# Traffic police signalling figure

**What and why**
- A free-standing, sun-charged cut-out of a traffic policeman. Its two moving arms give hand signals, and a shoulder lamp shows the matching colour.
- It is for schools and road-safety clubs, who teach children the signals in a yard or hall.
- The first clubs are waiting. They will carry it, lend it and repair it themselves.

**What it must do**
- Give three signals: one arm straight up; both arms out sideways; right arm straight forward.
- Change from any signal to any other within 4 s.
- Show red, yellow or green with the signal.
- Run 6 hours without mains, and recharge from the sun.

**Children and handling**
- A brief 30 N push or tug on a hand, in any direction, breaks nothing.
- An arm blocked at the hand gives way below 5 N. It may be pushed anywhere in its swing and must find its place again unaided.
- One person carries it: 8.5 kg at most.
- A failed arm drive is changed on site with hand tools in 15 minutes.

**Place**
- Cap at least 0.9 m high. Everything stays within 1.3 m wide, 1.0 m deep and 1.25 m high, whatever the arms do.
- Stands on level paving without pegs in gusts of 10 m/s from front or back.
- Fair weather, full sun, up to 35 °C. It is taken in when it rains.

**Business**
- 20 a year.
- A mid-priced teaching aid: cost matters, but so does surviving a school year.
- The maker is a display workshop that prints, cuts, folds, machines and assembles. Its suppliers cover castings, mouldings, welding, plating, coating, circuit boards and catalogue parts.

**Design reasoning**

## What the brief asks of the structure

- 30 N on the right hand, 461 mm from its shoulder axis, is 13.8 N m. On the left hand, at 375 mm, it is 11.3 N m.
- A 10 m/s gust gives 60 Pa. With a drag factor of 1.2 on an estimated 0.42 m² it is 30 N, or about 18 N m at 0.6 m height.
- Twenty a year rules out tooling, so pieces are cut, printed or turned, and the rest is bought.

## Two arms, three signals

**1. One axis per arm.** The left arm turns on a level axis square to the sheet, from hanging to upright (180°). The right turns on an upright axis, from sideways to forward (90°). Two axes like the left one could never point an arm forward, and two axes per shoulder would double the drives. The price is that the right arm cannot hang: it stays out sideways while the left is raised.

**2. Arms on their own bearings.** If an arm sat on a servo's 5.8 mm spline, 13.8 N m would bend it at 32 × 13,800 / (π × 5.8³) = 720 MPa, which brass does not take. So each arm is fixed to a 12 mm aluminium pivot in two flanged bushes, and the servo only turns it, by a pin in an open slot.
- Right: bushes 26 mm apart; a push down gives 13.8 / 0.026 = 530 N each, 5.5 MPa. Pressed against its stop, the arm puts up to about 690 N, 7 MPa, on the lower one. The pivot sees about 82 MPa.
- Left: 19 mm apart; a push square to the sheet gives 11.3 / 0.019 = 590 N each. Against the stop, the front one takes about 620 N.

**3. A slip clutch, not a rigid horn.** The servo stalls at 1.32 N m, so 13.8 N m in the swing's direction would strip it. A spring-return servo saver gives only some tens of degrees, while a child can push an arm through 96° or 186°. I squeeze the horn between two friction washers with a disc spring: 2 × 0.3 × 198 N × 7 mm = 0.83 N m, plus a little hub friction. It slips without end. At switch-on and once a cycle, the controller runs each servo slowly to both stop angles, where a clutch that has slipped slips back into step. No sensor is needed on the arm.

| | Left | Right |
|---|---|---|
| Needed at 90°/s | 0.31 N m | 0.11 N m |
| Servo, rated | 0.44 N m | 0.44 N m |
| Clutch, set to | 0.9 N m | 0.9 N m |
| Servo, stall | 1.32 N m | 1.32 N m |

**4. Stops on the bearing bridges.** Three degrees past each end, the lever or the arm's plate meets a block on the fixed bridge. On the right this is 13.8 / 0.032 = 430 N. So no arm strikes the printed sheet.

## A flat figure that does not fold

**5. Two sheets with a frame between.** A lone 4 mm acrylic sheet, 222 mm wide at the legs, would bend about 110 mm for 1 N at the raised hand. I put a 2 mm rear sheet behind it and fill the 66 mm between with two ribs, two decks, a sole and a shoulder shelf, all 5 mm acrylic. Tabs locate them and cement joins them. The rear sheet is screwed on, for service.

**6. Acrylic for the figure, polycarbonate for the arms.** Acrylic takes print, stands sun and cements to itself. Foamed PVC is lighter but much less stiff. Each arm is 4 mm thick; 30 N across the left hand gives 30 × 274 / (100 × 4² / 6) = 31 MPa beside its plate, and an estimated 50 MPa at the wrist's corners. Acrylic breaks near 70. That is too close for a brittle arm that children tug, as it would leave sharp edges. So both arms are cut from UV-stabilised polycarbonate, which yields near 60 but bends rather than snaps; it costs more and bends further. Whether the adhesive crazes it is to be tested.

**7. Soft adhesive between arm and metal.** Polycarbonate grows about 0.2 mm more than aluminium over 165 mm and 30 K. A 1 mm bed of MS polymer takes that up. The right arm is lapped on a folded bracket, the left on a flat plate. Four screws also hold each arm, through steel sleeves, so the plastic is not squeezed.

## Standing up without ballast

**8. A spread base.** On a plain plate 200 mm deep, the feet stand about 82 mm from the middle. Holding 18 N m there takes 22 kg. Instead, the 3 mm aluminium base runs out in two toes and two tails. Its outer feet stand over 420 mm before and behind the estimated centre of mass: 72 N × 0.42 m = 30 N m.

## Six hours from the sun

**9. Box beside the right foot.** Two 18650 cells hold 2 × 2.2 Ah × 3.7 V = 16 Wh; a mean 2 W for 6 h takes 12 Wh. Two 2 W modules on the lid, tilted 37°, recharge that in roughly 4 to 5 hours of full sun. Wall slots ventilate the box, and a thermistor stops charging when the cells are hot.

**10. No cable across a joint.** Both servo cases stand still. Their leads and the lamp's run from the box in between the two sheets, then up behind the front sheet.

## Making, at 20 a year

- **Front sheet and arms:** routed from 4 mm acrylic and polycarbonate, with blind grooves in the front sheet and right arm so that no tab shows; annealed, then printed.
- **Frame, rear sheet and box:** laser-cut acrylic, annealed before cementing. Tabs stop 0.3 mm short of their slots' depth.
- **Base, lever, crank, drive plates, arm plate and bracket:** laser-cut 5052 aluminium; only the bracket is folded.
- **Clutch pressure and back plates:** laser-cut 1 mm 301 spring strip.
- **Pivots:** turned 6061, hard anodised.
- **Bridges, servo cradles and small blocks:** printed ASA, for sun and shapes that sheet cannot give. Both bush seats of a bridge are reamed in one pass, so they line up.
- **Foot angles:** sawn from stock.
- **Lamp and controller boards:** made as circuit boards.
- **Bought:** servos, horns, bushes, disc springs, friction washers, cells, charger, 6 V converter, solar modules, switch, fuse, plugs and screws. No liquid thread locker, as it crazes acrylic.

## Assembly and service

1. Bolt sole and ladder of ribs and decks to the base; cement on shelf, neck rib and bridges.
2. Cement on the front sheet, with its lamp block.
3. Bond and screw the right arm to its bracket; push its pivot up through the bushes and clip it.
4. Stack each clutch on the bench and set it with a spring balance: 64 N at the pin, 45 to 70 N accepted; the left clutch still needs a lower setting and upper limit, the right a higher lower limit.
5. Slide in the right servo, cradle and clutch as one unit from behind.
6. Fit the left arm from the front, its crank from behind, then its servo unit.
7. Fit lamp and leads, box, boards and cells; sweep the arms; close the rear sheet and box wall.

To take out a servo unit, remove six rear-sheet screws, two cradle screws and one plug. On the bench, the centre screw and four tab screws free the servo from its clutch and cradle.

## Check against the brief

| Target | Verdict |
|---|---|
| Three signals | Met; the right arm stays sideways during the raised-arm signal, and the clubs are still to be asked whether they can teach it so |
| Change within 4 s | Met within a round: (180 + 90) / 90 = 3 s at worst, one arm at a time. Not shown between rounds, where finding the stops takes at least 192° + 102°: the search must run at 74°/s or more, or at 48°/s or more with both arms at once |
| Lamp colours | Met; visibility in full sun to be tested |
| 6 h, sun-charged | To be tested: 12 of 16 Wh at a mean 2 W, before converter losses |
| 30 N on a hand | Missed: the figure tips first, from about 20 N at the raised hand and about 18 N at the right hand held out sideways, if the push slants upward, and a fall may break it. Arms, pivots and bushes hold a brief load by the sums above; lever, bracket, arm plate, frame and printed bridges are still to be worked out; bond to be tested |
| Gives way below 5 N, finds its place | At the highest accepted setting, right met: 0.98 / 0.461 = 2.1 N at the fingertip, 0.98 / 0.31 = 3.2 N at the wrist. Left missed: (0.98 + 0.26) / 0.375 = 3.3 N at the fingertip, but 1.24 / 0.23 = 5.4 N at the wrist; its clutch must stay below (5 × 0.23 − 0.26) / 0.014 = 63 N at the pin. Finding its place to be tested |
| 8.5 kg | To be weighed: budget 6.4 kg, but the pieces add up to about 7.4 kg, and the wider base makes that about 8.4 kg |
| Drive change in 15 min | To be tested |
| Size | Met with the narrower base: cap 1.10 m; 1.17 m wide, 0.89 m deep, 1.13 m high over the full swings. The wider one makes it about 1.25 m wide, from its right edge to the left hand, and 0.98 m deep, with feet 0.94 m apart; to be measured |
| 10 m/s gust | Met by calculation: 18 against 30 N m, a little less as the base flexes; to be tested |
| Sun, 35 °C | To be tested |
| 20 a year | Met: no moulds or dies |
| Mid price | Not costed; parts and labour must be priced before release |
| A school year | Not shown: wear of clutches, servos and bushes must be worked out for a year's signals, then tested |

Weak spots, all still open:
- The figure tips before a raised hand sees 30 N: at about 27 N front to back (less as the base flexes), and about 22 N toward its right. Toward its left the base holds only 18 N m, so about 24 N on a hand held out sideways, pushed that way or lifted, also tips it. A push that slants upward needs less: about 20 N at the raised hand, 18 N at the right hand held out sideways. The base must spread its outer feet into a rectangle, 0.47 m before and behind the centre of mass and 0.55 m to each side of it, and gain about 1 kg in stiffening: 82 N then hold 38 N m front to back and 45 N m sideways, against 37 and 41 N m from 30 N at the raised hand in the worst slant. That takes nearly all the width, depth and weight allowed. Front to back it leaves only about 1 N m, on an estimated weight and centre of mass, so the first figure on this base must be pulled with 30 N at the hands. How to stiffen it within that 1 kg is still to be worked out: a plain 3 mm strip, 100 mm wide and 0.5 m long, would bend about 110 mm under half the weight.
- Nothing may hang on the left hand. The frame's lasting limit is estimated at little over 20 N. A warning on the arm must say so; the model has none yet.
- The adhesive's peak peel at 30 N is estimated at up to 2 MPa, of 2.5. So that it cannot come off in a child's hand, the right arm is also screwed to its bracket through steel sleeves, like the left; the heads show. Should the bond let go, 30 N at the hand pulls the outer two screws with 30 × 411 / 150 = 82 N together, about 3 MPa under their washers.
- A 10 m/s gust puts about 0.6 N m on the outstretched right arm. That is above the servo's rating and close to the lowest accepted clutch setting, so the arm may slip until the next search for its stops. The right clutch's lowest setting must rise, and whether the servo holds through such gusts must be worked out.

The model that follows still has the narrower base. No figure goes to a club until that is put right.

design.py (build123d, millimetres) builds the pieces and their assembly, and ends with product, the parts list, where each made piece names the folder of its shop programs. Its other words: bodies: what moves as one, the first standing still; joins: how the copies of a body hold; joints: a tree, each at 0 in the pose drawn; holds_by: the pair that keeps a setting, or hand, or load; flexible: thin and springy; stops: copies that meet at the end of a range; loops: pins that close a linkage; cables: drawn only; order: each copy with the way it comes from, and how far; show: about six seconds of the product at work; along: threaded on before the wire is fixed; yearly: how many are made in a year; spec: the ratings, loads, sizes and flows of such a product; drives: what moves each axis; tools: tool points with their payload. Part 1 of 3:

FILE: design.py
"""Traffic police signalling robot: a cut-out figure with two servo arms, a shoulder lamp and a solar control box.

Left and right are the figure's own: its right arm lies toward -x. The printed face is the plane y = 0.
"""

from math import cos, radians, sin, tan

from build123d import *


# Sheets and their joints
THIN, THICK = 2.5, 5  # extruded acrylic to ISO 7823-2, within 5 %: 2.65 and 5.25 at most
FACE = 4  # the printed sheets that the figure and both arms are cut from
COVER = 2  # the rear sheet
METAL = 3  # aluminium sheet of the base and of the plates behind the arms
BOND_LINE = 1  # of soft, solvent-free MS polymer adhesive between each arm and its plate
PLAY = 0.3  # of a tab in its slot
EDGE_GAP = 0.6  # at an edge that must not bear, whatever the thickness of the sheets beside it
LEAD_IN = 0.8  # chamfer at the corners of a tab
TAB = 30  # usual width of a tab
MORTISE_DEPTH = 2  # blind, in the back of the front sheet
M2_CLEAR, M25_CLEAR, M3_CLEAR, M4_CLEAR = 2.4, 2.9, 3.4, 4.5
M25_WASHER, M3_WASHER, M4_WASHER = 0.5, 0.5, 0.8
NUT_SEAT, NUT_POCKET, SCREW_SLOT = 5, (7.3, 3.6), (4.4, 13)  # T-slot for an M4 nut

# Base plate
FOOT_D, FOOT_HIGH = 20, 6
BASE_TOP = FOOT_HIGH + METAL
BASE_LEFT, BASE_RIGHT, BASE_REAR = -470, 160, 80
BASE_FRONT, ARCH_Y, TOE_ROOTS, TOE_END = -435, -120, (160, 200), 40  # two toes run forward along the plate's edges; widths
TAIL_XS, TAIL_REAR, TAIL_ROOT, TAIL_END = (0, -300), 450, 95, 20  # two tails run back, behind the legs and behind the box; half widths
BASE_WINDOW = (120, 56)  # under the sole, between the ribs
FOOT_INSET = 18
FEET_XS = (BASE_LEFT + TOE_END / 2, (BASE_LEFT + BASE_RIGHT) / 2, BASE_RIGHT - TOE_END / 2)
FEET = [*[(x, y) for x in FEET_XS for y in (ARCH_Y + FOOT_INSET, BASE_REAR - FOOT_INSET)],
        *[(x, BASE_FRONT + FOOT_INSET) for x in FEET_XS[::2]], *[(x, TAIL_REAR - FOOT_INSET) for x in TAIL_XS]]
CLINCH_HOLE = 5.4  # for an M4 self-clinching nut

# Outline of the figure as (x, z, radius) corners, one half from the shoe up; the shelf's tenons set its height, so the shoes stand just clear
LEG = [(154, BASE_TOP + EDGE_GAP, 10), (166, 25, 9), (149, 49, 60), (112, 69, 3), (111, 411, 2.5), (137, 411, 2), (134, 660, 400), (137, 700, 4)]
SHOULDER_X, ARMPIT_Z, SHOULDER_Z = 170, 700, 805
HEAD = [(136, 820, 20), (67, 841, 3), (58, 839, 10), (44, 839, 2.5), (44, 849, 4), (63, 874, 100), (73, 904, 2.5), (87, 906, 9), (99, 930, 50), (102, 955, 7),
        (89, 957, 2.5), (89, 965, 2.5), (94, 970, 2), (89, 983, 5), (92, 992, 4), (137, 1017, 20), (88, 1062, 220)]
CROWN = (0, 1109, 85)
NOTCH_END, NOTCH_LOW, NOTCH_HIGH = 149, 735, 762  # the left arm's stop stands through this notch
SLOT_END, SLOT_LOW, SLOT_HIGH = -108, 748, 762  # the right arm's lever swings through this slot
REAR_TOP = [(SHOULDER_X, ARMPIT_Z, 2), (SHOULDER_X, 775, 8)]

# Frame between the front and rear sheets
REAR_Y = 70
FRAME_DEEP, FRAME_Y = REAR_Y - FACE, (REAR_Y + FACE) / 2
SOLE_WIDE, SOLE_TOP = 310, BASE_TOP + THICK
RIB_X, RIB_KEY = 70, 3  # the top tab stands proud of the shelf and keys a bearing bridge
RIB_TENONS, RIB_REAR_TABS = (130, 370, 610), (130, 610)
RIB_WINDOWS, WINDOW_WIDE = ((65, 230), (270, 470), (510, 712)), 36
DECK_ZS, DECK_SCREW_X = (250, 490), 35
DECK_WINDOW, DECK_WINDOW_Y = (104, 20), 40
LOOM_X, LOOM_NOTCH, LOOM_PITCH = -35, (30, 16), 4.4  # the leads climb behind the right leg
CLIP_ZS = (165, 370, 570)
EXTENSION_XS, EXTENSION_Z = (-55, LOOM_X), 630  # the servos' own leads plug into their extensions behind the chest
EXTENSION, EXTENSION_PAD, LEAD_PLUG, LEAD_PLUG_IN, LEAD_PITCH = (10.4, 4.4, 17), 2, (7.8, 2.7, 14), 8, 2.54  # three-pin servo connector at 2.54 pitch
ANGLE_LEG, ANGLE_WALL, ANGLE_LONG, ANGLE_HOLE, ANGLE_PITCH = 30, 3, 50, 19, 26
ANGLE_YS = (FRAME_Y - ANGLE_PITCH / 2, FRAME_Y + ANGLE_PITCH / 2)
RIB_FACE = RIB_X + THICK / 2
FOOT_SCREWS = [(side * (RIB_FACE + ANGLE_HOLE), y) for side in (-1, 1) for y in ANGLE_YS]

# Standard servo, about its output shaft; z = 0 is the underside of its tabs
SERVO_LONG, SERVO_WIDE, SERVO_OFFSET = 40, 20, 10
SERVO_BELOW, SERVO_ABOVE, SERVO_BOSS = 28, 10, 12.5
SERVO_TABS, SERVO_TAB_THICK = 54.5, 2.5
SERVO_HOLES = [(SERVO_OFFSET + x, y) for x in (-24, 24) for y in (-5, 5)]  # 48 x 10 standard servo pattern
SERVO_WINDOW = (SERVO_LONG + 0.6, SERVO_WIDE + 0.6)
SERVO_LEAD = (SERVO_OFFSET - SERVO_LONG / 2 - 3, 0, -24)
SPLINE_D, SPLINE_TEETH, SPLINE_LONG, SPLINE_TOP = 5.8, 25, 4, 17  # 25T servo spline
HORN_FACE, HORN_D, HORN_THICK, HORN_HUB, HORN_HOLE_R = 19.5, 20, 2, 9, 7  # stock round horn
HORN_RECESS = (6.2, 1.5)  # for the head of the centre screw
TAPPING_PILOT, TAB_RIB_ROOM = 2.4, 2.4  # for a 2.9 tapping screw; for the ribs on the tabs
CROSS = [(1, 0), (0, 1), (-1, 0), (0, -1)]
HORN_HOLES = [(HORN_HOLE_R * x, HORN_HOLE_R * y) for x, y in CROSS]  # M3, unused

# Slip clutch on each horn, set to 0.9 N m: a disc spring squeezes the lined horn between drive plate and pressure plate; z = 0 is the horn's face
LINING = (10, 18, 1)  # a friction washer on each face of the horn
CLUTCH_R, CLUTCH_D, CLUTCH_LOBE, CLUTCH_SHEET = 14, 22, 8, 1  # circle of pin and spacers; middle and lobes of the plates; thickness of the two steel ones
DRIVE_ANGLE, SPACER_ANGLES = 90, (30, 150, 270)
CLUTCH_SCREWS = [(CLUTCH_R * cos(radians(a)), CLUTCH_R * sin(radians(a))) for a in SPACER_ANGLES]  # M2, tapped in the drive plate
CLUTCH_SPACER = (2.2, 4, 6)  # the screws clamp these, so they cannot overtighten the spring
CLUTCH_BORE, DRIVER_HOLE = HORN_HUB + 0.2, 7  # the steel plates turn on the horn's hub; the centre screw passes through the drive plate
CLUTCH_SHIM = (9.1, 15, 0.3)  # DIN 988; a thicker or thinner one sets the torque
DISC_BORE, DISC_D, DISC_THICK, DISC_FREE = 9.2, 18, 0.45, 1.05  # DIN 2093 C 18; fitted 0.7 high, it presses with 200 N
DRIVE_PLATE_Z, CLUTCH_HIGH = LINING[2], LINING[2] + METAL
PRESSURE_PLATE_Z = -HORN_THICK - LINING[2] - CLUTCH_SHEET
SHIM_Z = PRESSURE_PLATE_Z - CLUTCH_SHIM[2]
BACK_PLATE_Z = DRIVE_PLATE_Z - CLUTCH_SPACER[2] - CLUTCH_SHEET

# Outline of sleeve and hand as (along, toward the thumb, radius) corners, shared by both arms
HAND = [(120, -46, 900), (213, -30, 20), (232, -26, 2), (236, -21, 2.5), (302, -21, 150), (354, -1, 10), (360, 13, 8), (370, 21, 8), (376, 34, 8), (365, 43, 8),
        (359, 53, 10), (304, 53, 8), (280, 65, 30), (250, 48, 50), (229, 29, 4), (217, 30, 2.5), (212, 53, 2)]
FINGERTIP = (374, 33)

# Both shoulders
OVERRUN = 3  # from each end of a shoulder's swing to its stop

# Right shoulder: upright axis. The arm hangs on a pivot in two bushes; the servo below only turns it, by a pin in a slot.
RIGHT_X, RIGHT_Y, LEVER_Z, RIGHT_SWING = -132, 24, 754, 90
RIGHT_GAP, RIGHT_DROOP, RIGHT_SET = 6, 9, (42, -12)  # gap to the trunk; angle and offset of the sleeve from its root
RIGHT_ROOT_X = -SHOULDER_X - RIGHT_GAP
SHEET_BACK = FACE - RIGHT_Y  # the back of the front sheet and of the arm, from the axis
LEVER_HUB_R, LEVER_LONG, LEVER_BACK, LEVER_TIP = 19, 180, 42, 22  # length and width at the tip
LEVER_HEEL_X, LEVER_TAIL = -22, (37, -9, 3)  # the two faces that meet the stop; the tail as reach, front and rear edge
STOP_SPAN, STOP_ARM_HIGH = (27, 43), 20  # the stop hangs from the bridge's head: 30 N on the hand is 430 N, or 10 MPa, on its face
BRACKET_FROM, BRACKET_BEND, BRACKET_STEP = 50, 4, 10  # the arm's bracket, from the axis; inside radius; depth at which it runs on past the lever
BRACKET_FACE = [(215, BRACKET_STEP, 8), (215, 68, 12), (150, 60, 30), (BRACKET_FROM, 22, 5)]  # along and down; it widens where the arm bends most against it
BRACKET_SCREWS = [(-x, SHEET_BACK + 16) for x in (62, 116, 170)]  # M3, tapped in the lever
ARM_SCREWS = [(-75, -18), (-130, -35), (-200, -22), (-200, -55)]  # M2.5, through arm and bracket, as x from the axis and z from the lever's underside
LEVER_TENONS, ARM_MORTISE_DEPTH = (70, 160), FACE / 2  # from the axis
LEVER_GAP = 1.5  # between drive plate and lever
DRIVE_PIN, DRIVE_PLAY, DRIVE_AT = (5, 4), 0.2, (0, CLUTCH_R)  # a steel sleeve screwed to the drive plate's rear lobe
SHELF_TOP = LEVER_Z - LEVER_GAP - HORN_FACE + SERVO_TAB_THICK
SHELF_Z = SHELF_TOP - THICK / 2
SHELF_LEFT, SHELF_RIGHT, SHELF_TENONS = -93, 150, (-75, 45, 125)
SHELF_HOLE, SHELF_HOLE_AT = (24, 16), (-30, 38)  # for the lamp's lead
FRONT_SCREW_X = -48
PILOT_D, PILOT_PLAY = 8, 0.06  # centres the pivot in the lever
PIVOT_D, PIVOT_FLANGE, PIVOT_COLLAR, PIVOT_SPIGOT, PIVOT_CHAMFER, PIVOT_ROOT = 36, 5, 18, 3, 0.5, 0.4
PIVOT_SCREWS = [(x, y) for x in (-9.5, 9.5) for y in (-9.5, 9.5)]  # M3, tapped in the lever
BUSH_BORE, BUSH_SEAT, BUSH_LONG, BUSH_FLANGE, BUSH_PRESS = 12, 14, 9, (20, 1), 0.06  # ISO 3547 flanged bushes in one reamed H7 bore
JOURNAL_D = BUSH_BORE - 0.07  # anodising adds 0.03
HEAD_R, HEAD_LOW, HEAD_HIGH = 14, 768, 802
END_PLAY, THRUST_WASHER = 0.5, (12.1, 18, 1)  # the arm hangs by the clip and this DIN 988 washer on the upper bush
CLIP_GROOVE, CLIP_D, CLIP_THICK, GROOVE_WIDE = 9, 18.5, 1.1, 1.15  # DIN 6799 clip
PIVOT_Z = LEVER_Z + THICK
COLLAR_TOP = HEAD_LOW - BUSH_FLANGE[1] - END_PLAY - PIVOT_Z
GROOVE_TOP = HEAD_HIGH + BUSH_FLANGE[1] + THRUST_WASHER[2] + CLIP_THICK - PIVOT_Z
PIVOT_TOP = GROOVE_TOP + 2.4
POST_X, POST_REAR, POST_HIGH = (42, 78), 32, 51  # the bridge's post, about the axis; it stays under the lamp
NECK_X, HAUNCH_Z, POST_BEVEL = (28, 31), 22, 20  # where the head runs into the post, clear of the lever's tail
SEAT_LEFT, SEAT_REAR, SEAT_THICK = -22, 16, 8  # plate of the right cradle, about the axis; it hangs the clutch's height below the shelf's top
RISER_X, RISER_HIGH = 20, 9  # beside the clutch, it leads from that plate up to the flange
FLANGE_X, FLANGE_THICK, FLANGE_HIGH = 26, 9.5, 20  # its flange behind the post
FLANGE_KEY, FLANGE_KEY_X, FLANGE_SCREWS = (5, 1.5), 60, [(49, 11), (71, 11)]  # screws as x, z; a driver reaches them from behind
NECK_RIB = [(FACE, SHELF_TOP, 0), (50, SHELF_TOP, 0), (50, 790, 40), (16, 1040, 5), (FACE, 1040, 0)]
NECK_TENONS, NECK_TAB_Y = (790, 1000), 28
NECK_WINDOW, NECK_WINDOW_AT = (110, 16), (24, 810)

# Left shoulder: level axis, square to the sheet. The arm's pivot runs in two bushes, as on the right; the servo behind only turns it, by a pin in a slot.
LEFT_X, LEFT_Z, LEFT_LEAN, LEFT_SWING = 197, 750, 3.5, 180
LEFT_ROOT = [(-57, 53, 2), (-57, -57, 2)]
CENTRE_HOLE, HUB_SCREW_R = 7, 14
HUB_SCREWS = [(HUB_SCREW_R * x, HUB_SCREW_R * y) for x, y in CROSS]
SLEEVE, SLEEVE_HOLE = (2.7, 4, FACE + BOND_LINE), 4.5  # the hub and arm screws clamp these sleeves and not the plastic
PLATE_GAP, PLATE_HEEL, PLATE_FROM, PLATE_TO, PLATE_HALF = 1.5, 24, 14, 100, 44  # the plate behind the arm, and its gap to the front sheet
PLATE_WINDOW, PLATE_WINDOW_X = (32, 40), 60
LEFT_HEAD_FRONT, LEFT_HEAD_REAR, LEFT_HEAD_R = 12, 39, LEFT_Z - SHELF_TOP  # 30 N on the hand puts 590 N, or 6 MPa, on each bush
LEFT_POST_X, LEFT_STOP_SPAN = (-51, -23), (28, 45)  # about the axis; 30 N on the hand is 310 N on the stop
BEAM_END, BEAM_THICK, BEAM_BOLT_XS, BEAM_BOLT_Y = 60, 14, (86, 132), 21  # the left bridge lies on the shelf as far as the rib
CRANK_WAIST, CRANK_TAIL, CRANK_NECK, CRANK_HALF, CRANK_LONG = 6, 9, 7, 7, 20  # its waist lies in a slot across the pivot's end
CRANK_Y = LEFT_HEAD_REAR + BUSH_FLANGE[1] + THRUST_WASHER[2]
LEFT_COLLAR_TOP = PLATE_GAP + LEFT_HEAD_FRONT - BUSH_FLANGE[1] - END_PLAY
CRANK_SEAT = PLATE_GAP + CRANK_Y
LEFT_PIVOT_TOP = CRANK_SEAT + THICK - END_PLAY
CRANK_GAP = 2  # to the drive plate, so that a push on the hand ends on the collar and not on the servo
LEFT_SERVO_Y = CRANK_Y + THICK + CRANK_GAP + CLUTCH_HIGH + HORN_FACE
CRADLE_Y = LEFT_SERVO_Y - SERVO_TAB_THICK
CRADLE_HALF, CRADLE_ENDS, CRADLE_THICK = 15, (-20, 40), 8  # plate of the left cradle, about the axis
CRADLE_FOOT_X, CRADLE_KEY_LONG, CRADLE_SCREWS = (-38, -24), 10, [(-31, -8), (-31, 8)]  # its foot behind the bridge; a driver reaches the screws from behind
CRADLE_RECESS = (8, 4)  # sinks their heads clear of the rear sheet

# Shoulder lamp, about its middle LED
LAMP_X, LAMP_Z, LAMP_PITCH, LAMP_HEAD, LAMP_STEM = -84, 867, 15.5, (18, 46), 7
LAMP_FOOT, LAMP_FOOT_Y, LAMP_TAPER, LAMP_THICK = (30, 34), -62, 10, 2
LAMP_SCREW_X, LAMP_SCREW_Y, LAMP_SOCKET_Y = 10, -51, -72
LAMP_BLOCK, TONGUE = (30, 12, 8), 20
LAMP_Y = FACE + LAMP_BLOCK[2]
LED_D, LED_PITCH = 10, 2.54
BOARD_THICK, BOARD_HOLE = 1.6, 3.2
INSERT_D, INSERT_LONG = 4, 5  # M3 heat-set insert

# Control box
BOX_X, BOX_WIDE, BOX_FRONT, BOX_REAR, BOX_TOP = -299, 268, -60, 65, 300
BOX_LOW = BASE_TOP + THIN
BOX_Y, BOX_DEEP = (BOX_FRONT + BOX_REAR) / 2, BOX_REAR - BOX_FRONT
WALL_HIGH = BOX_TOP - THIN - BOX_LOW
INNER_WIDE, INNER_DEEP = BOX_WIDE - 2 * THIN, BOX_DEEP - 2 * THIN
FLOOR_TAB_Y = 30
FLOOR_WINDOW, FLOOR_WINDOW_XS = (68, 85), (-52, 52)  # they let air in between the pads
CORNER_PAD, FRONT_PAD, REAR_PAD = (-470, -408, -70, -14), (-355, -260, -115, 30), (-470, -385, 39, BOX_REAR)  # x from, to, y from, to
CORNER_SCREW, FRONT_SCREW, REAR_SCREW, FOURTH_SCREW = (-419, -24), (-307, 15), (-400, 50), (-180, 10)
BOX_SCREWS = [CORNER_SCREW, FRONT_SCREW, REAR_SCREW, FOURTH_SCREW]
BLOCK, BLOCK_PEG = 16, 5  # corner blocks take the rear wall's screws
BLOCK_U, BLOCK_Y = (INNER_WIDE - BLOCK) / 2, BOX_REAR - THIN - BLOCK / 2
BLOCK_ZS = (BOX_LOW + THIN + BLOCK / 2, BOX_TOP - THIN - BLOCK / 2)
GROMMET_HOLE, GROMMET_BORE, GROMMET_D, GROMMET_LIP = 16, 12, 19, 2
SERVO_GROMMET, LAMP_GROMMET = (35, 27), (48, 76)  # y, z in the wall beside the shoe
BOX_CLIP = (35, 140)
VENT, VENT_PITCH, VENT_COUNT, VENT_ZS = (5, 36), 14, 9, (50, 255)

# Solar panel
PANEL_X, PANEL_TILT, MODULE, MODULE_GAP = -286, 37, (93, 145, 2.5), 1
LEDGE_Y, LEDGE, LEDGE_TAB_X = -46, (161, 18), 50
CARRIER, CARRIER_S, CARRIER_WINDOW = (170, 124), 75, (56, 90)
WEDGE_X, WEDGE_RUN, WEDGE_TAB_Y = 68, (-24, 58), 15
MODULE_LEAD_S, MODULE_LEAD_HOLE, SOLAR_CLIP_S, SOLAR_GROMMET_Y = 118, 14, 95, 42
MODULE_X = (MODULE[0] + MODULE_GAP) / 2
WAFER, WAFER_PITCH, WAFER_COUNT, WAFER_PROUD = (41, 10.5), (44, 11.5), (2, 12), 0.7  # the cells of a module

# Electrics, as seen from behind: u across from the box's middle, v up from the floor, w out from the tray
TRAY_Y, TRAY_LOW, TRAY_HIGH, TRAY_TABS = -42, 40, 234, (70, 205)
TRAY_WINDOWS = [((-72, 98), (84, 84)), ((-65, 190), (62, 54)), ((-5, 162), (24, 110)), ((101, 162), (30, 110))]  # middle and size
STANDOFF = 6
CONTROLLER, CONTROLLER_AT = (90, 64), (-65, 190)
BOOST, BOOST_AT = (68, 42), (45, 145)
CHARGER, CHARGER_AT = (58, 38), (45, 205)
BOARD_INSET = 5
HOLDER_AT, HOLDER, HOLDER_SCREW_U, HOLDER_LUG = (28, 70), (81, 43, 15), 46, (43, 14, 12)
CELL_D, CELL_BAY, CELL_LONG, CELL_V, CELL_W = 18.6, 18.8, 68, 10.4, 11.3  # protected 18650 cell
SWITCH_AT, SWITCH_HOLE, SWITCH_PIN = (95, 130), (19.2, 12.9), (3.5, 17)
FUSE_AT, FUSE_D, FUSE_TIP, FUSE_LUG = (95, 80), 12, 36, (4.5, 30)
XH = dict(pitch=2.5, rim=4.9, deep=5.8, high=7, pin=0.64, hole=0.95)  # JST XH, 3 A
VH = dict(pitch=3.96, rim=5.8, deep=9.6, high=9.7, pin=1.14, hole=1.7)  # JST VH, 10 A
VH_PEG = (-3.5, 3.4)  # polarising hole of the VH header
SHROUD, SOCKET_FLOOR, PLUG_PROUD, PLUG_GRIP = 0.8, 1.5, 4, 0.06
SERVO_SOCKETS, LAMP_SOCKET, POWER_SOCKET = [(-29, -26), (-17, -26)], (-35, -13), (28, -24)  # on the controller
CONTROL_SOCKET = (34, 3)  # on the controller, for the step button and the timing knob
BUTTON_AT, BUTTON_D, BUTTON_PIN = (-82, 130), 12, (2.5, 22)  # in the rear wall, level with the main switch
KNOB_AT, POT_BUSH, POT_SHAFT, POT_PEG, POT_PIN = (-42, 130), (7, 7), (6, 17), (-7.8, 3), (5, -13, 14)  # 16 mm potentiometer in the rear wall
POT_NUT, KNOB_D, KNOB_HIGH, KNOB_LIFT = (10, 2), 20, 16, 1
BOOST_IN, BOOST_OUT = (22, 0), (-22, 0)
SOLAR_SOCKETS, HEAT_SOCKET, CELL_SOCKET = [(-7, 13), (7, 13)], (-11, -12), (11, -11)  # on the charger

ON = (Align.CENTER, Align.CENTER, Align.MIN)
UNDER = (Align.CENTER, Align.CENTER, Align.MAX)
PANEL = Plane((PANEL_X, LEDGE_Y + THICK, BOX_TOP + MODULE[2] * cos(radians(PANEL_TILT))), x_dir=(1, 0, 0), z_dir=(0, -sin(radians(PANEL_TILT)), cos(radians(PANEL_TILT))))
TRAY = Plane((BOX_X, TRAY_Y, 0), x_dir=(-1, 0, 0), z_dir=(0, 1, 0))
REAR_W = BOX_REAR - TRAY_Y
REAR_SCREWS = [(side * DECK_SCREW_X, z) for z in (*DECK_ZS, SHELF_Z) for side in (-1, 1)]


# Shared sketches

def outline(corners):
    """A face through (x, y, radius) corners."""
    with BuildSketch() as face:
        with BuildLine():
            FilletPolyline(*[c[:2] for c in corners], radius=[c[2] for c in corners], close=True)
        make_face()
    return face.sketch


def mirrored(corners):
    """The other half of an outline, in running order."""
    return [(-x, y, radius) for x, y, radius in reversed(corners)]


def turned(corners, angle, dx, dy):
    c, s = cos(radians(angle)), sin(radians(angle))
    return [(dx + x * c - y * s, dy + x * s + y * c, radius) for x, y, radius in corners]


def tab(reach):
    """A tab toward +y with chamfered corners; it stops short of the slot's depth."""
    with BuildSketch() as face:
        with Locations((0, reach - PLAY)):
            Rectangle(TAB, reach, align=(Align.CENTER, Align.MAX))
        chamfer(face.vertices().group_by(Axis.Y)[-1], min(LEAD_IN, reach / 3))
    return face.sketch


def t_slot():
    """The way for a screw toward +y from an edge, with the pocket for its nut."""
    with BuildSketch() as face:
        Rectangle(*SCREW_SLOT, align=(Align.CENTER, Align.MIN))
        with Locations((0, NUT_SEAT)):
            Rectangle(*NUT_POCKET, align=(Align.CENTER, Align.MIN))
    return face.sketch


def spot(x, y, angle):
    return Location((x, y, 0), angle)


def corner_holes(size):
    return [(sx * (size[0] / 2 - BOARD_INSET), sy * (size[1] / 2 - BOARD_INSET)) for sx in (-1, 1) for sy in (-1, 1)]


def pins(kind, ways, at=(0, 0)):
    return [(at[0] + (k - (ways - 1) / 2) * kind["pitch"], at[1]) for k in range(ways)]


def shifted(points, by):
    return [(x + by[0], y + by[1]) for x, y in points]


BOARD_POSTS = [*shifted(corner_holes(CONTROLLER), CONTROLLER_AT), *shifted(corner_holes(BOOST), BOOST_AT), *shifted(corner_holes(CHARGER), CHARGER_AT)]
HOLDER_SCREWS = shifted([(-HOLDER_SCREW_U, 0), (HOLDER_SCREW_U, 0)], HOLDER_AT)
DOOR_SCREWS = [(side * BLOCK_U, z) for side in (-1, 1) for z in BLOCK_ZS]
FRONT_MORTISES = [  # x, z, angle, length of the tenon
    *[(side * RIB_X, z, 90, TAB) for side in (-1, 1) for z in RIB_TENONS], *[(0, z, 90, TAB) for z in NECK_TENONS], *[(x, SHELF_Z, 0, TAB) for x in SHELF_TENONS],
    (LAMP_X, LAMP_Z + LAMP_SCREW_Y, 0, TONGUE)]
ARM_MORTISES = [(x - (RIGHT_X - RIGHT_ROOT_X), THICK / 2, 0, TAB) for x in LEVER_TENONS]


def mortises(places):
    with BuildSketch() as face:
        for x, y, angle, long in places:
            with Locations((x, y)):
                SlotCenterToCenter(long, THICK + PLAY, rotation=angle)
    return face.sketch


# The figure

def make_front_sheet():
    """The printed silhouette; z = 0 is its back."""
    right_shoulder = [(-SHOULDER_X, SHOULDER_Z, 2), (-SHOULDER_X, SLOT_HIGH, 1), (SLOT_END, SLOT_HIGH, 2.5), (SLOT_END, SLOT_LOW, 2.5),  # round slot corners
                      (-SHOULDER_X, SLOT_LOW, 1), (-SHOULDER_X, ARMPIT_Z, 2)]
    left_shoulder = [(SHOULDER_X, ARMPIT_Z, 2), (SHOULDER_X, NOTCH_LOW, 1), (NOTCH_END, NOTCH_LOW, 2.5), (NOTCH_END, NOTCH_HIGH, 2.5),
                     (SHOULDER_X, NOTCH_HIGH, 1), (SHOULDER_X, SHOULDER_Z, 2)]
    with BuildPart() as sheet:
        with BuildSketch():
            add(outline([*LEG, *left_shoulder, *HEAD, CROWN, *mirrored(HEAD), *right_shoulder, *mirrored(LEG)]))
            with Locations((FRONT_SCREW_X, SHELF_Z)):
                Circle(M4_CLEAR / 2, mode=Mode.SUBTRACT)
        extrude(amount=FACE)
        extrude(mortises(FRONT_MORTISES), amount=MORTISE_DEPTH, mode=Mode.SUBTRACT)
    return sheet.part


def make_rear_sheet():
    """The same legs and jacket, unprinted; it comes off for service."""
    with BuildPart() as sheet:
        with BuildSketch():
            add(outline([*LEG, *REAR_TOP, *mirrored(REAR_TOP), *mirrored(LEG)]))
            with Locations(*REAR_SCREWS):
                Circle(M4_CLEAR / 2, mode=Mode.SUBTRACT)
            with Locations(*[(side * RIB_X, z) for side in (-1, 1) for z in RIB_REAR_TABS]):
                Rectangle(THICK + 2 * PLAY, TAB + 2 * PLAY, mode=Mode.SUBTRACT)
        extrude(amount=COVER)
    return sheet.part


def make_sole():
    with BuildPart() as sole:
        with BuildSketch():
            with Locations((0, FRAME_Y)):
                Rectangle(SOLE_WIDE, FRAME_DEEP)
            with Locations((-RIB_X, FRAME_Y), (RIB_X, FRAME_Y)):
                Rectangle(THICK + PLAY, TAB + PLAY, mode=Mode.SUBTRACT)
            with Locations(*FOOT_SCREWS):
                Circle(M4_CLEAR / 2, mode=Mode.SUBTRACT)
        extrude(amount=THICK)
    return sole.part


def make_rib():
    top = SHELF_TOP - THICK
    with BuildPart() as rib:
        with BuildSketch():
            with Locations((FACE, SOLE_TOP)):
                Rectangle(FRAME_DEEP, top - SOLE_TOP, align=Align.MIN)
            with Locations(spot(FRAME_Y, top, 0)):
                add(tab(THICK + RIB_KEY))
            with Locations(spot(FRAME_Y, SOLE_TOP, 180)):
                add(tab(THICK))
            with Locations(*[spot(FACE, z, 90) for z in RIB_TENONS]):
                add(tab(MORTISE_DEPTH))
            with Locations(*[spot(REAR_Y, z, -90) for z in RIB_REAR_TABS]):
                add(tab(COVER))
            with Locations(*[(FRAME_Y, z) for z in DECK_ZS]):
                Rectangle(TAB + PLAY, THICK + PLAY, mode=Mode.SUBTRACT)
            for low, high in RIB_WINDOWS:
                with Locations((FRAME_Y, (low + high) / 2)):
                    RectangleRounded(WINDOW_WIDE, high - low, 12, mode=Mode.SUBTRACT)
            with Locations(*[(y, SOLE_TOP + ANGLE_HOLE) for y in ANGLE_YS]):
                Circle(M4_CLEAR / 2, mode=Mode.SUBTRACT)
        extrude(amount=THICK)
    return rib.part


def make_deck():
    half = RIB_X - THICK / 2
    with BuildPart() as deck:
        with BuildSketch():
            with Locations((0, FRAME_Y)):
                Rectangle(2 * half, FRAME_DEEP)
            with Locations(spot(-half, FRAME_Y, 90), spot(half, FRAME_Y, -90)):
                add(tab(THICK))
            with Locations(spot(-DECK_SCREW_X, REAR_Y, 180), spot(DECK_SCREW_X, REAR_Y, 180)):
                add(t_slot(), mode=Mode.SUBTRACT)
            with Locations((LOOM_X, FACE)):
                RectangleRounded(LOOM_NOTCH[0], 2 * LOOM_NOTCH[1], 5, mode=Mode.SUBTRACT)
            with Locations((0, DECK_WINDOW_Y)):
                SlotOverall(*DECK_WINDOW, mode=Mode.SUBTRACT)
        extrude(amount=THICK)
    return deck.part


def make_shoulder_shelf():
    """Ties the ribs together and carries both bearing bridges."""
    with BuildPart() as shelf:
        with BuildSketch():
            add(outline([(SHELF_LEFT, FACE, 0), (SHELF_RIGHT, FACE, 0), (SHELF_RIGHT, REAR_Y, 10), (SHELF_LEFT, REAR_Y, 3)]))
            with Locations(*[spot(x, FACE, 180) for x in SHELF_TENONS]):
                add(tab(MORTISE_DEPTH))
            with Locations((-RIB_X, FRAME_Y), (RIB_X, FRAME_Y), (0, NECK_TAB_Y)):
                Rectangle(THICK + PLAY, TAB + PLAY, mode=Mode.SUBTRACT)
            with Locations(spot(-DECK_SCREW_X, REAR_Y, 180), spot(DECK_SCREW_X, REAR_Y, 180), spot(FRONT_SCREW_X, FACE, 0)):
                add(t_slot(), mode=Mode.SUBTRACT)
            with Locations(SHELF_HOLE_AT):
                RectangleRounded(*SHELF_HOLE, 5, mode=Mode.SUBTRACT)
            with Locations(*[(x, BEAM_BOLT_Y) for x in BEAM_BOLT_XS]):
                Circle(M4_CLEAR / 2, mode=Mode.SUBTRACT)
        extrude(amount=THICK)
    return shelf.part


def make_neck_rib():
    with BuildPart() as rib:
        with BuildSketch():
            add(outline(NECK_RIB))
            with Locations(NECK_WINDOW_AT):
                SlotOverall(*NECK_WINDOW, rotation=90, mode=Mode.SUBTRACT)
            with Locations(spot(NECK_TAB_Y, SHELF_TOP, 180)):
                add(tab(THICK))
            with Locations(*[spot(FACE, z, 90) for z in NECK_TENONS]):
                add(tab(MORTISE_DEPTH))
        extrude(amount=THICK)
    return rib.part


def make_foot_angle():
    with BuildPart() as angle:
        with BuildSketch(Plane.XZ):
            Rectangle(ANGLE_LEG, ANGLE_WALL, align=Align.MIN)
            Rectangle(ANGLE_WALL, ANGLE_LEG, align=Align.MIN)
        extrude(amount=ANGLE_LONG / 2, both=True)
        for y in (-ANGLE_PITCH / 2, ANGLE_PITCH / 2):
            with Locations(Pos(ANGLE_HOLE, y, ANGLE_WALL), Pos(ANGLE_WALL, y, ANGLE_HOLE) * Rot(0, 90, 0)):
                Hole(M4_CLEAR / 2, ANGLE_WALL)
    return angle.part


def make_base():
    """Its toes and tails set the outer feet as far behind the robot's centre of mass as in front of it, and to both sides of it."""
    toes = [(BASE_LEFT, BASE_FRONT, 15), (BASE_LEFT + TOE_END, BASE_FRONT, 15), (BASE_LEFT + TOE_ROOTS[0], ARCH_Y, 60),
            (BASE_RIGHT - TOE_ROOTS[1], ARCH_Y, 60), (BASE_RIGHT - TOE_END, BASE_FRONT, 15), (BASE_RIGHT, BASE_FRONT, 15)]
    tail = [(TAIL_ROOT, BASE_REAR, 15), (TAIL_END, TAIL_REAR, 15)]
    tails = [corner for x in TAIL_XS for corner in turned([*tail, *mirrored(tail)], 0, x, 0)]
    with BuildPart() as base:
        with BuildSketch():
            add(outline([*toes, (BASE_RIGHT, BASE_REAR, 5), *tails, (BASE_LEFT, BASE_REAR, 5)]))
            with Locations((0, FRAME_Y)):
                RectangleRounded(*BASE_WINDOW, 12, mode=Mode.SUBTRACT)
            with Locations(*FOOT_SCREWS, *BOX_SCREWS):
                Circle(CLINCH_HOLE / 2, mode=Mode.SUBTRACT)
        extrude(amount=METAL)
    return base.part


# The arms

def make_right_arm():
    """x runs outward from the root; z = 0 is the printed face."""
    root = [(0, SHOULDER_Z - LEVER_Z, 2), (0, ARMPIT_Z - LEVER_Z, 2)]
    with BuildPart() as arm:
        extrude(outline([*root, *turned(HAND, -RIGHT_DROOP, *RIGHT_SET)]), amount=FACE)
        with BuildSketch(Plane.XY.offset(FACE)):
            add(mortises(ARM_MORTISES))
        extrude(amount=-ARM_MORTISE_DEPTH, mode=Mode.SUBTRACT)
        with Locations(*[(RIGHT_ROOT_X - RIGHT_X - x, z) for x, z in ARM_SCREWS]):
            Hole(SLEEVE_HOLE / 2)
    return arm.part


def drive_slot(mouth):
    """The corners of the open radial slot, toward +y, in which a drive pin runs."""
    half, floor = (DRIVE_PIN[0] + DRIVE_PLAY) / 2, DRIVE_AT[1] - DRIVE_PIN[0] / 2 - 1
    side = [(half + LEAD_IN, mouth, 0), (half, mouth - 2, 0), (half, floor, 2)]
    return [*side, *mirrored(side)]


def pilot_mouth(part):
    """The edge at which a pivot's spigot enters."""
    return part.edges().group_by(Axis.Z)[-1].filter_by(GeomType.CIRCLE).filter_by(lambda e: abs(e.radius - PILOT_D / 2) < 0.01 and e.is_closed)


def make_lever():
    """Lies level in the shoulder's slot; its tenons locate the right arm. The drive pin enters its open slot from the rear, and its heel and tail meet the stop."""
    r, root, mouth, tip = LEVER_HUB_R, RIGHT_ROOT_X - RIGHT_X, LEVER_HUB_R + 4, SHEET_BACK + LEVER_TIP
    reach, front, rear = LEVER_TAIL
    with BuildPart() as lever:
        with BuildSketch():
            add(outline([(-LEVER_LONG, SHEET_BACK, 0), (root, SHEET_BACK, 0), (root + 4, -r, 0), (r, -r, 10), (reach, front, 4), (reach, rear, 1), (r, rear, 4), (r, mouth, 12),
                         *drive_slot(mouth), (LEVER_HEEL_X, mouth, 3), (LEVER_HEEL_X, LEVER_BACK, 2), (root, LEVER_BACK, 12), (-90, tip, 80), (-LEVER_LONG, tip, 4)]))
            with Locations(*[spot(-x, SHEET_BACK, 180) for x in LEVER_TENONS]):
                add(tab(ARM_MORTISE_DEPTH))
            Circle(PILOT_D / 2, mode=Mode.SUBTRACT)  # H7
            with Locations(*PIVOT_SCREWS, *BRACKET_SCREWS):
                Circle(1.5, mode=Mode.SUBTRACT)  # M3
        extrude(amount=THICK)
        chamfer(pilot_mouth(lever), PIVOT_CHAMFER)
    return lever.part


def bracket_face(top):
    """The corners of the bracket's upright face as x, z, from its bend at the given height."""
    return [(-LEVER_LONG, top, 0), (-LEVER_LONG, -BRACKET_STEP, 2), *[(-x, -down, radius) for x, down, radius in BRACKET_FACE], (-BRACKET_FROM, top, 0)]


def bracket_lip(front):
    """The corners of the bracket's lip, from its bend at the given y."""
    rear = SHEET_BACK + LEVER_TIP
    return [(-BRACKET_FROM, front, 0), (-BRACKET_FROM, rear, 4), (-LEVER_LONG, rear, 4), (-LEVER_LONG, front, 0)]


def make_arm_bracket():
    """Its lip is screwed under the lever, z = 0, and its face is lapped on the back of the right arm."""
    front, outer = SHEET_BACK + BOND_LINE, BRACKET_BEND + METAL
    with BuildPart() as bracket:
        extrude(outline(bracket_lip(front + outer)), amount=METAL, dir=(0, 0, -1))
        with BuildSketch(Plane.YZ.offset(-LEVER_LONG)):
            with Locations((front + outer, -outer)):
                Circle(outer)
                Circle(BRACKET_BEND, mode=Mode.SUBTRACT)
                Rectangle(outer, outer, align=(Align.MAX, Align.MIN), mode=Mode.INTERSECT)
        extrude(amount=LEVER_LONG - BRACKET_FROM)
        with BuildSketch(Plane.XZ.offset(-front)):
            add(outline(bracket_face(-outer)))
            with Locations(*ARM_SCREWS):
                Circle(M25_CLEAR / 2, mode=Mode.SUBTRACT)
        extrude(amount=METAL, dir=(0, 1, 0))
        with Locations(*BRACKET_SCREWS):
            Hole(M3_CLEAR / 2, METAL)
    return bracket.part


def make_right_bond():
    """The bed of adhesive on the bracket's face."""
    with BuildPart() as bond:
        with BuildSketch(Plane.XZ.offset(-SHEET_BACK)):
            add(outline(bracket_face(-BRACKET_BEND - METAL)))
            with Locations(*ARM_SCREWS):
                Circle(SLEEVE_HOLE / 2, mode=Mode.SUBTRACT)
        extrude(amount=BOND_LINE, dir=(0, 1, 0))
    return bond.part


def pivot_section(collar_top, top):
    """Spigot, flange, collar and journal; z = 0 is the seat of the flange."""
    c, pilot, flange, collar, journal = PIVOT_CHAMFER, (PILOT_D - PILOT_PLAY) / 2, PIVOT_D / 2, PIVOT_COLLAR / 2, JOURNAL_D / 2
    return outline([(0, -PIVOT_SPIGOT, 0), (pilot - c, -PIVOT_SPIGOT, 0), (pilot, c - PIVOT_SPIGOT, 0), (pilot, 0, 0), (flange, 0, 0), (flange, PIVOT_FLANGE - c, 0),
                    (flange - c, PIVOT_FLANGE, 0), (collar, PIVOT_FLANGE, PIVOT_ROOT), (collar, collar_top, 0), (journal, collar_top, PIVOT_ROOT),
                    (journal, top - c, 0), (journal - c, top, 0), (0, top, 0)])


def make_pivot():
    """Screwed to the lever by its flange, it runs in both bushes of the bridge and hangs from a clip."""
    with BuildPart() as pivot:
        with BuildSketch(Plane.XZ):
            add(pivot_section(COLLAR_TOP, PIVOT_TOP))
            with Locations((CLIP_GROOVE / 2, GROOVE_TOP)):
                Rectangle(JOURNAL_D / 2, GROOVE_WIDE, align=(Align.MIN, Align.MAX), mode=Mode.SUBTRACT)
        revolve(axis=Axis.Z)
        with Locations(*PIVOT_SCREWS):
            Hole(M3_CLEAR / 2)
    return pivot.part


def make_bearing_bridge():
    """Post, head and stop in one piece, keyed on the right rib and cemented to the shelf and the front sheet; z = 0 is the shelf."""
    (near, far), (neck, step) = POST_X, NECK_X
    low, high = HEAD_LOW - SHELF_TOP, HEAD_HIGH - SHELF_TOP
    tail_side = turned([(r, LEVER_TAIL[2], 1) for r in STOP_SPAN], RIGHT_SWING + OVERRUN, 0, 0)
    heel_side = turned([(LEVER_HEEL_X, r, 1) for r in reversed(STOP_SPAN)], -OVERRUN, 0, 0)
    with BuildPart() as bridge:
        with BuildSketch(Plane.XZ.offset(-HEAD_R)):
            add(outline([(-HEAD_R, low, 0), (neck, low, 4), (near, HAUNCH_Z, 4), (near, 0, 0), (far, 0, 0), (far, POST_HIGH - POST_BEVEL, 8), (far - POST_BEVEL, POST_HIGH, 8),
                         (step, POST_HIGH, 2), (HEAD_R, high, 4), (-HEAD_R, high, 0)]))
        extrude(amount=HEAD_R - SHEET_BACK)
        fillet(bridge.edges().filter_by(Axis.Z).group_by(Axis.X)[0].sort_by(Axis.Y)[-1], HEAD_R - 2)
        with BuildSketch(Plane.YZ.offset(near)):
            Polygon((HEAD_R, 0), (POST_REAR, 0), (POST_REAR, FLANGE_HIGH), (HEAD_R, POST_HIGH - POST_BEVEL - 3), align=None)
        extrude(amount=far - near)
        with BuildSketch(Plane.XY.offset(low)):
            add(outline([(-HEAD_R, 0, 0), (HEAD_R, 0, 0), (HEAD_R, HEAD_R, 0), tail_side[1], *heel_side]))
        extrude(amount=STOP_ARM_HIGH)
        with BuildSketch(Plane.XY.offset(low)):
            add(outline([*tail_side, *heel_side]))
        extrude(amount=LEVER_Z - HEAD_LOW)
        with Locations((-RIB_X - RIGHT_X, FRAME_Y - RIGHT_Y)):
            Box(THICK + 2 * PLAY, TAB + 2 * PLAY, RIB_KEY + EDGE_GAP, align=ON, mode=Mode.SUBTRACT)
        with Locations((FLANGE_KEY_X, POST_REAR)):
            Box(FLANGE_KEY[0] + PLAY, 2 * (FLANGE_KEY[1] + PLAY), POST_HIGH, align=ON, mode=Mode.SUBTRACT)
        with Locations(*[Pos(x, POST_REAR, z) * Rot(-90, 0, 0) for x, z in FLANGE_SCREWS]):
            Hole(INSERT_D / 2, INSERT_LONG + 2.5)
        Hole(BUSH_SEAT / 2)
        chamfer(bridge.edges().filter_by(GeomType.CIRCLE).filter_by(lambda e: abs(e.radius - BUSH_SEAT / 2) < 0.01), PIVOT_CHAMFER)
    return bridge.part


def make_right_cradle():
    """The right servo is screwed to its underside on the bench; the two slide in from behind, and its flange is keyed and screwed to the bridge's post; z = 0 is the shelf."""
    front, side, far, rear = SHEET_BACK + 1, SHELF_LEFT - RIGHT_X - EDGE_GAP, POST_X[1], POST_REAR + FLANGE_THICK
    with BuildPart() as cradle:
        with BuildSketch(Plane.XY.offset(-CLUTCH_HIGH)):
            add(outline([(SEAT_LEFT, front, 3), (side, front, 3), (side, rear, 0), (RISER_X, rear, 0), (SEAT_LEFT, SEAT_REAR, 8)]))
        extrude(amount=SEAT_THICK)
        with BuildSketch():
            add(outline([(RISER_X, front, 0), (side, front, 3), (side, rear, 0), (RISER_X, rear, 0)]))
        extrude(amount=RISER_HIGH)
        with BuildSketch():
            add(outline([(FLANGE_X, POST_REAR, 0), (far, POST_REAR, 0), (far, rear, 3), (FLANGE_X, rear, 0)]))
            with Locations(spot(FLANGE_KEY_X, POST_REAR, 180)):
                Trapezoid(FLANGE_KEY[0], FLANGE_KEY[1], 75, align=(Align.CENTER, Align.MIN))
        extrude(amount=FLANGE_HIGH)
        with Locations(*[Pos(x, rear, z) * Rot(-90, 0, 0) for x, z in FLANGE_SCREWS]):
            Hole(M3_CLEAR / 2, FLANGE_THICK)
        with Locations((SERVO_OFFSET, 0, -CLUTCH_HIGH)):
            Box(*SERVO_WINDOW, CLUTCH_HIGH + RISER_HIGH, align=ON, mode=Mode.SUBTRACT)
            Box(SERVO_TABS, TAB_RIB_ROOM, TAB_RIB_ROOM, align=ON, mode=Mode.SUBTRACT)
        with Locations(*SERVO_HOLES):
            Hole(TAPPING_PILOT / 2)
    return cradle.part


def make_left_arm():
    """x runs outward from the pivot; z = 0 is the back."""
    with BuildPart() as arm:
        with BuildSketch():
            add(outline([*LEFT_ROOT, *HAND]))
            Circle(CENTRE_HOLE / 2, mode=Mode.SUBTRACT)
            with Locations(*HUB_SCREWS):
                Circle(SLEEVE_HOLE / 2, mode=Mode.SUBTRACT)
        extrude(amount=FACE)
    return arm.part


def plate_face(pilot, hole):
    """The outline of the left arm's plate, with a centre hole and four screw holes of the given sizes."""
    side = [(0, -PLATE_HEEL, 0), (PLATE_FROM, -PLATE_HEEL, 3), (PLATE_FROM, -PLATE_HALF, 3), (PLATE_TO, -PLATE_HALF, 10)]
    with BuildSketch() as face:
        add(outline([*side, *[(x, -y, radius) for x, y, radius in reversed(side)]]))
        Circle(PLATE_HEEL)
        with Locations((PLATE_WINDOW_X, 0)):
            RectangleRounded(*PLATE_WINDOW, 12, mode=Mode.SUBTRACT)
        Circle(pilot / 2, mode=Mode.SUBTRACT)
        with Locations(*HUB_SCREWS):
            Circle(hole / 2, mode=Mode.SUBTRACT)
    return face.sketch


def make_arm_plate():
    """Lapped on the back of the left arm, z = 0, it leads the arm's bending into the pivot; its two shoulders meet the stop."""
    with BuildPart() as plate:
        extrude(plate_face(PILOT_D, M25_CLEAR), amount=METAL)  # the pilot is H7
        chamfer(pilot_mouth(plate), PIVOT_CHAMFER)
    return plate.part


def make_left_bond():
    """The bed of adhesive on the plate's face."""
    with BuildPart() as bond:
        extrude(plate_face(PILOT_D + 4, SLEEVE_HOLE), amount=BOND_LINE)
    return bond.part


def make_left_pivot():
    """Bolted to the arm's plate by its flange. The draw screw passes through it and pulls the crank into its slot, so that collar and crank hold it in the bushes both ways."""
    with BuildPart() as pivot:
        with BuildSketch(Plane.XZ):
            add(pivot_section(LEFT_COLLAR_TOP, LEFT_PIVOT_TOP))
        revolve(axis=Axis.Z)
        with Locations((0, 0, CRANK_SEAT)):
            Box(CRANK_WAIST + DRIVE_PLAY, BUSH_SEAT, THICK, align=ON, mode=Mode.SUBTRACT)
        Hole(M3_CLEAR / 2)
        with Locations(*HUB_SCREWS):
            Hole(M25_CLEAR / 2)
    return pivot.part

def make_crank():
    """A fork for the left servo's drive pin."""
    side = [(CRANK_WAIST / 2, -CRANK_TAIL, 2), (CRANK_WAIST / 2, CRANK_NECK, 1), (CRANK_HALF, CRANK_NECK, 2), (CRANK_HALF, CRANK_LONG, 2)]
    with BuildPart() as crank:
        with BuildSketch():
            add(outline([*side, *drive_slot(CRANK_LONG), *mirrored(side)]))
            Circle(1.5, mode=Mode.SUBTRACT)  # M3
        extrude(amount=THICK)
    return crank.part


def make_left_bridge():
    """Beam, head and stop in one piece, keyed on the left rib, bolted and cemented to the shelf; about the axis, with z = 0 at its rear face."""
    r, end, (far, near), deep = LEFT_HEAD_R, BEAM_END - LEFT_X, LEFT_POST_X, LEFT_HEAD_REAR - FACE
    beam_top, upright = BEAM_THICK - r, 90 + LEFT_LEAN
    upper_side = turned([(PLATE_FROM, y, 2) for y in LEFT_STOP_SPAN], upright + OVERRUN, 0, 0)
    lower_side = turned([(PLATE_FROM, -y, 2) for y in reversed(LEFT_STOP_SPAN)], upright - LEFT_SWING - OVERRUN, 0, 0)
    with BuildPart() as bridge:
        extrude(outline([(end, -r, 0), (near, -r, 0), (near, r, 0), (far, r, 4), (far, beam_top, 6), (end, beam_top, 4)]), amount=deep)
        with BuildSketch():
            Circle(r)
            Rectangle(-near, 2 * r, align=(Align.MAX, Align.CENTER))
        extrude(amount=LEFT_HEAD_REAR - LEFT_HEAD_FRONT)
        with BuildSketch(Plane.XY.offset(deep)):
            add(outline([*upper_side, *lower_side]))
        extrude(amount=FACE + PLATE_GAP + METAL)
        with Locations((RIB_X - LEFT_X, -r, LEFT_HEAD_REAR - FRAME_Y)):
            Box(THICK + 2 * PLAY, 2 * (RIB_KEY + EDGE_GAP), TAB + 2 * PLAY, mode=Mode.SUBTRACT)
        with Locations(*[Pos(x - LEFT_X, beam_top, LEFT_HEAD_REAR - BEAM_BOLT_Y) * Rot(-90, 0, 0) for x in BEAM_BOLT_XS]):
            Hole(M4_CLEAR / 2, BEAM_THICK)
        with Locations((sum(CRADLE_FOOT_X) / 2, 0)):
            Box(CRADLE_KEY_LONG + PLAY, FLANGE_KEY[0] + PLAY, FLANGE_KEY[1] + PLAY, align=ON, mode=Mode.SUBTRACT)
        with Locations(*CRADLE_SCREWS):
            Cylinder(INSERT_D / 2, 2 * INSERT_LONG, align=ON, mode=Mode.SUBTRACT)
        Hole(BUSH_SEAT / 2)
        chamfer(bridge.edges().filter_by(GeomType.CIRCLE).filter_by(lambda e: abs(e.radius - BUSH_SEAT / 2) < 0.01), PIVOT_CHAMFER)
    return bridge.part


def tongue(long, high):
    """What locates a printed piece in a mortise."""
    with BuildPart() as key:
        Box(long, THICK - PLAY, high, align=ON)
        chamfer(key.edges().group_by(Axis.Z)[-1], 0.5)
    return key.part


def make_left_cradle():
    """The left servo is screwed to its rear face, z = 0, on the bench; the two come in from behind, and its foot is keyed and screwed to the left bridge."""
    (far, near), (low, top), r, high = CRADLE_FOOT_X, CRADLE_ENDS, LEFT_HEAD_R, CRADLE_Y - LEFT_HEAD_REAR
    with BuildPart() as cradle:
        extrude(outline([(CRADLE_HALF, low, 6), (CRADLE_HALF, top, 6), (-CRADLE_HALF, top, 6), (near, r, 0), (far, r, 3), (far, -r, 3), (near, -r, 0), (-CRADLE_HALF, low, 6)]), amount=CRADLE_THICK)
        extrude(outline([(near, -r, 0), (near, r, 0), (far, r, 3), (far, -r, 3)]), amount=high)
        with Locations(((far + near) / 2, 0, high)):
            add(tongue(CRADLE_KEY_LONG, FLANGE_KEY[1]))
        with Locations(*CRADLE_SCREWS):
            Hole(M3_CLEAR / 2)
            Cylinder(CRADLE_RECESS[0] / 2, CRADLE_RECESS[1], align=ON, mode=Mode.SUBTRACT)
        with Locations((0, SERVO_OFFSET)):
            Box(SERVO_WINDOW[1], SERVO_WINDOW[0], CRADLE_THICK, align=ON, mode=Mode.SUBTRACT)
            Box(TAB_RIB_ROOM, SERVO_TABS, TAB_RIB_ROOM, align=ON, mode=Mode.SUBTRACT)
        with Locations(*[(y, x) for x, y in SERVO_HOLES]):
            Hole(TAPPING_PILOT / 2)
    return cradle.part


# The slip clutches

def clutch_face(angles, bore, hole):
    """A disc with a lobe at each angle, a centre bore, and a hole at each spacer."""
    with BuildSketch() as face:
        Circle(CLUTCH_D / 2)
        with Locations(*[spot(0, 0, angle) for angle in angles]), Locations((CLUTCH_R / 2, 0)):
            SlotCenterToCenter(CLUTCH_R, CLUTCH_LOBE)
        fillet(face.vertices().group_by(lambda v: round(Vector(v).length, 1))[0], 1)
        Circle(bore / 2, mode=Mode.SUBTRACT)
        with Locations(*CLUTCH_SCREWS):
            Circle(hole / 2, mode=Mode.SUBTRACT)
    return face.sketch


def make_drive_plate():
    """Lies on the horn's outer lining, z = 0, and carries the drive pin."""
    with BuildPart() as plate:
        extrude(clutch_face((DRIVE_ANGLE, *SPACER_ANGLES), DRIVER_HOLE, 2), amount=METAL)  # M2
        with Locations(DRIVE_AT):
            Hole(1)  # M2
    return plate.part


def make_pressure_plate():
    """Presses on the horn's inner lining; it slides along the three spacers and turns with them."""
    with BuildPart() as plate:
        extrude(clutch_face(SPACER_ANGLES, CLUTCH_BORE, CLUTCH_SPACER[1] + PLAY), amount=CLUTCH_SHEET)
    return plate.part


def make_back_plate():
    """Screwed to the drive plate through the spacers, it seats the disc spring's rim, so that no thrust leaves the clutch."""
    with BuildPart() as plate:
        extrude(clutch_face(SPACER_ANGLES, CLUTCH_BORE, M2_CLEAR), amount=CLUTCH_SHEET)
    return plate.part


# The lamp

def make_lamp_block():
    with BuildPart() as block:
        with BuildSketch():
            RectangleRounded(*LAMP_BLOCK[:2], 2)
        extrude(amount=LAMP_BLOCK[2])
        with Locations((0, 0, LAMP_BLOCK[2])):
            add(tongue(TONGUE, MORTISE_DEPTH - PLAY))
        with Locations((-LAMP_SCREW_X, 0), (LAMP_SCREW_X, 0)):
            Cylinder(INSERT_D / 2, INSERT_LONG + 1.2, align=ON, mode=Mode.SUBTRACT)
    return block.part


def make_lamp_board():
    head_x, head_y, stem = LAMP_HEAD[0] / 2, LAMP_HEAD[1] / 2, LAMP_STEM / 2
    foot_x, foot_top, foot_low = LAMP_FOOT[0] / 2, LAMP_FOOT_Y + LAMP_FOOT[1] / 2, LAMP_FOOT_Y - LAMP_FOOT[1] / 2
    half = [(foot_x, foot_low, 2), (foot_x, foot_top, 2), (stem, foot_top + LAMP_TAPER, 4), (stem, -head_y, 1), (head_x, -head_y, 2), (head_x, head_y, 1)]
    with BuildPart() as board:
        with BuildSketch():
            add(outline([*half, *mirrored(half)]))
            with Locations((-LAMP_SCREW_X, LAMP_SCREW_Y), (LAMP_SCREW_X, LAMP_SCREW_Y)):
                Circle(BOARD_HOLE / 2, mode=Mode.SUBTRACT)
            with Locations(*pins(XH, 4, (0, LAMP_SOCKET_Y))):
                Circle(XH["hole"] / 2, mode=Mode.SUBTRACT)
            with GridLocations(LED_PITCH, LAMP_PITCH, 2, 3):
                Circle(0.45, mode=Mode.SUBTRACT)
        extrude(amount=LAMP_THICK)
    return board.part


# The box

def pad(extent, screw):
    """A spacer under the box, about its screw."""
    x0, x1, y0, y1 = extent
    with BuildPart() as spacer:
        with BuildSketch():
            with Locations((x0 - screw[0], y0 - screw[1])):
                Rectangle(x1 - x0, y1 - y0, align=Align.MIN)
            fillet(vertices(), 1)
            Circle(M4_CLEAR / 2, mode=Mode.SUBTRACT)
        extrude(amount=THIN)
    return spacer.part


def make_corner_pad():
    return pad(CORNER_PAD, CORNER_SCREW)


def make_front_pad():
    return pad(FRONT_PAD, FRONT_SCREW)


def make_rear_pad():
    return pad(REAR_PAD, REAR_SCREW)


def make_box_floor():
    with BuildPart() as floor:
        with BuildSketch():
            Rectangle(INNER_WIDE, INNER_DEEP)
            with Locations(*[spot(side * INNER_WIDE / 2, y, -90 * side) for side in (-1, 1) for y in (-FLOOR_TAB_Y, FLOOR_TAB_Y)]):
                add(tab(THIN))
            with Locations(*shifted(BOX_SCREWS, (-BOX_X, -BOX_Y))):
                Circle(M4_CLEAR / 2, mode=Mode.SUBTRACT)
            with Locations(*[(x, 0) for x in FLOOR_WINDOW_XS]):
                RectangleRounded(*FLOOR_WINDOW, 12, mode=Mode.SUBTRACT)
        extrude(amount=THIN)
    return floor.part


def box_side(grommets):
    with BuildPart() as side:
        with BuildSketch():
            with Locations((BOX_FRONT + THIN, BOX_LOW)):
                Rectangle(INNER_DEEP, WALL_HIGH, align=Align.MIN)
            with Locations((BOX_Y - FLOOR_TAB_Y, BOX_LOW), (BOX_Y + FLOOR_TAB_Y, BOX_LOW)):
                Rectangle(TAB + PLAY, 2 * THIN, mode=Mode.SUBTRACT)
            with Locations(*[(TRAY_Y - THIN / 2, z) for z in TRAY_TABS]):
                Rectangle(THIN + PLAY, TAB + PLAY, mode=Mode.SUBTRACT)
            with Locations(*[(BLOCK_Y, z) for z in BLOCK_ZS]):
                Circle((BLOCK_PEG + 2 * PLAY) / 2, mode=Mode.SUBTRACT)
            for place in grommets:
                with Locations(place):
                    Circle(GROMMET_HOLE / 2, mode=Mode.SUBTRACT)
        extrude(amount=THIN)
    return side.part


def make_box_side():
    return box_side([])


def make_box_cable_side():
    return box_side([SERVO_GROMMET, LAMP_GROMMET])


def make_box_front():
    with BuildPart() as front:
        with BuildSketch():
            Rectangle(BOX_WIDE, WALL_HIGH, align=(Align.CENTER, Align.MIN))
        extrude(amount=THIN)
    return front.part


def make_box_rear():
    """Screwed on, clear of the pad below and the top above; it carries the controls. Air comes in at the lower slots and leaves at the upper ones."""
    with BuildPart() as rear:
        with BuildSketch():
            with Locations((0, BOX_LOW + EDGE_GAP)):
                Rectangle(BOX_WIDE, WALL_HIGH - 2 * EDGE_GAP, align=(Align.CENTER, Align.MIN))
            with Locations(*[(0, z) for z in VENT_ZS]), GridLocations(VENT_PITCH, 0, VENT_COUNT, 1):
                SlotOverall(VENT[1], VENT[0], rotation=90, mode=Mode.SUBTRACT)
            with Locations(SWITCH_AT):
                Rectangle(SWITCH_HOLE[1], SWITCH_HOLE[0], mode=Mode.SUBTRACT)
            with Locations(FUSE_AT):
                Circle(FUSE_D / 2 + PLAY, mode=Mode.SUBTRACT)
            with Locations(BUTTON_AT):
                Circle(BUTTON_D / 2 + PLAY, mode=Mode.SUBTRACT)
            with Locations(KNOB_AT):
                Circle((POT_BUSH[0] + PLAY) / 2, mode=Mode.SUBTRACT)
                with Locations((POT_PEG[0], 0)):
                    Circle(POT_PEG[1] / 2, mode=Mode.SUBTRACT)
            with Locations(*DOOR_SCREWS):
                Circle(M3_CLEAR / 2, mode=Mode.SUBTRACT)
        extrude(amount=THIN)
    return rear.part
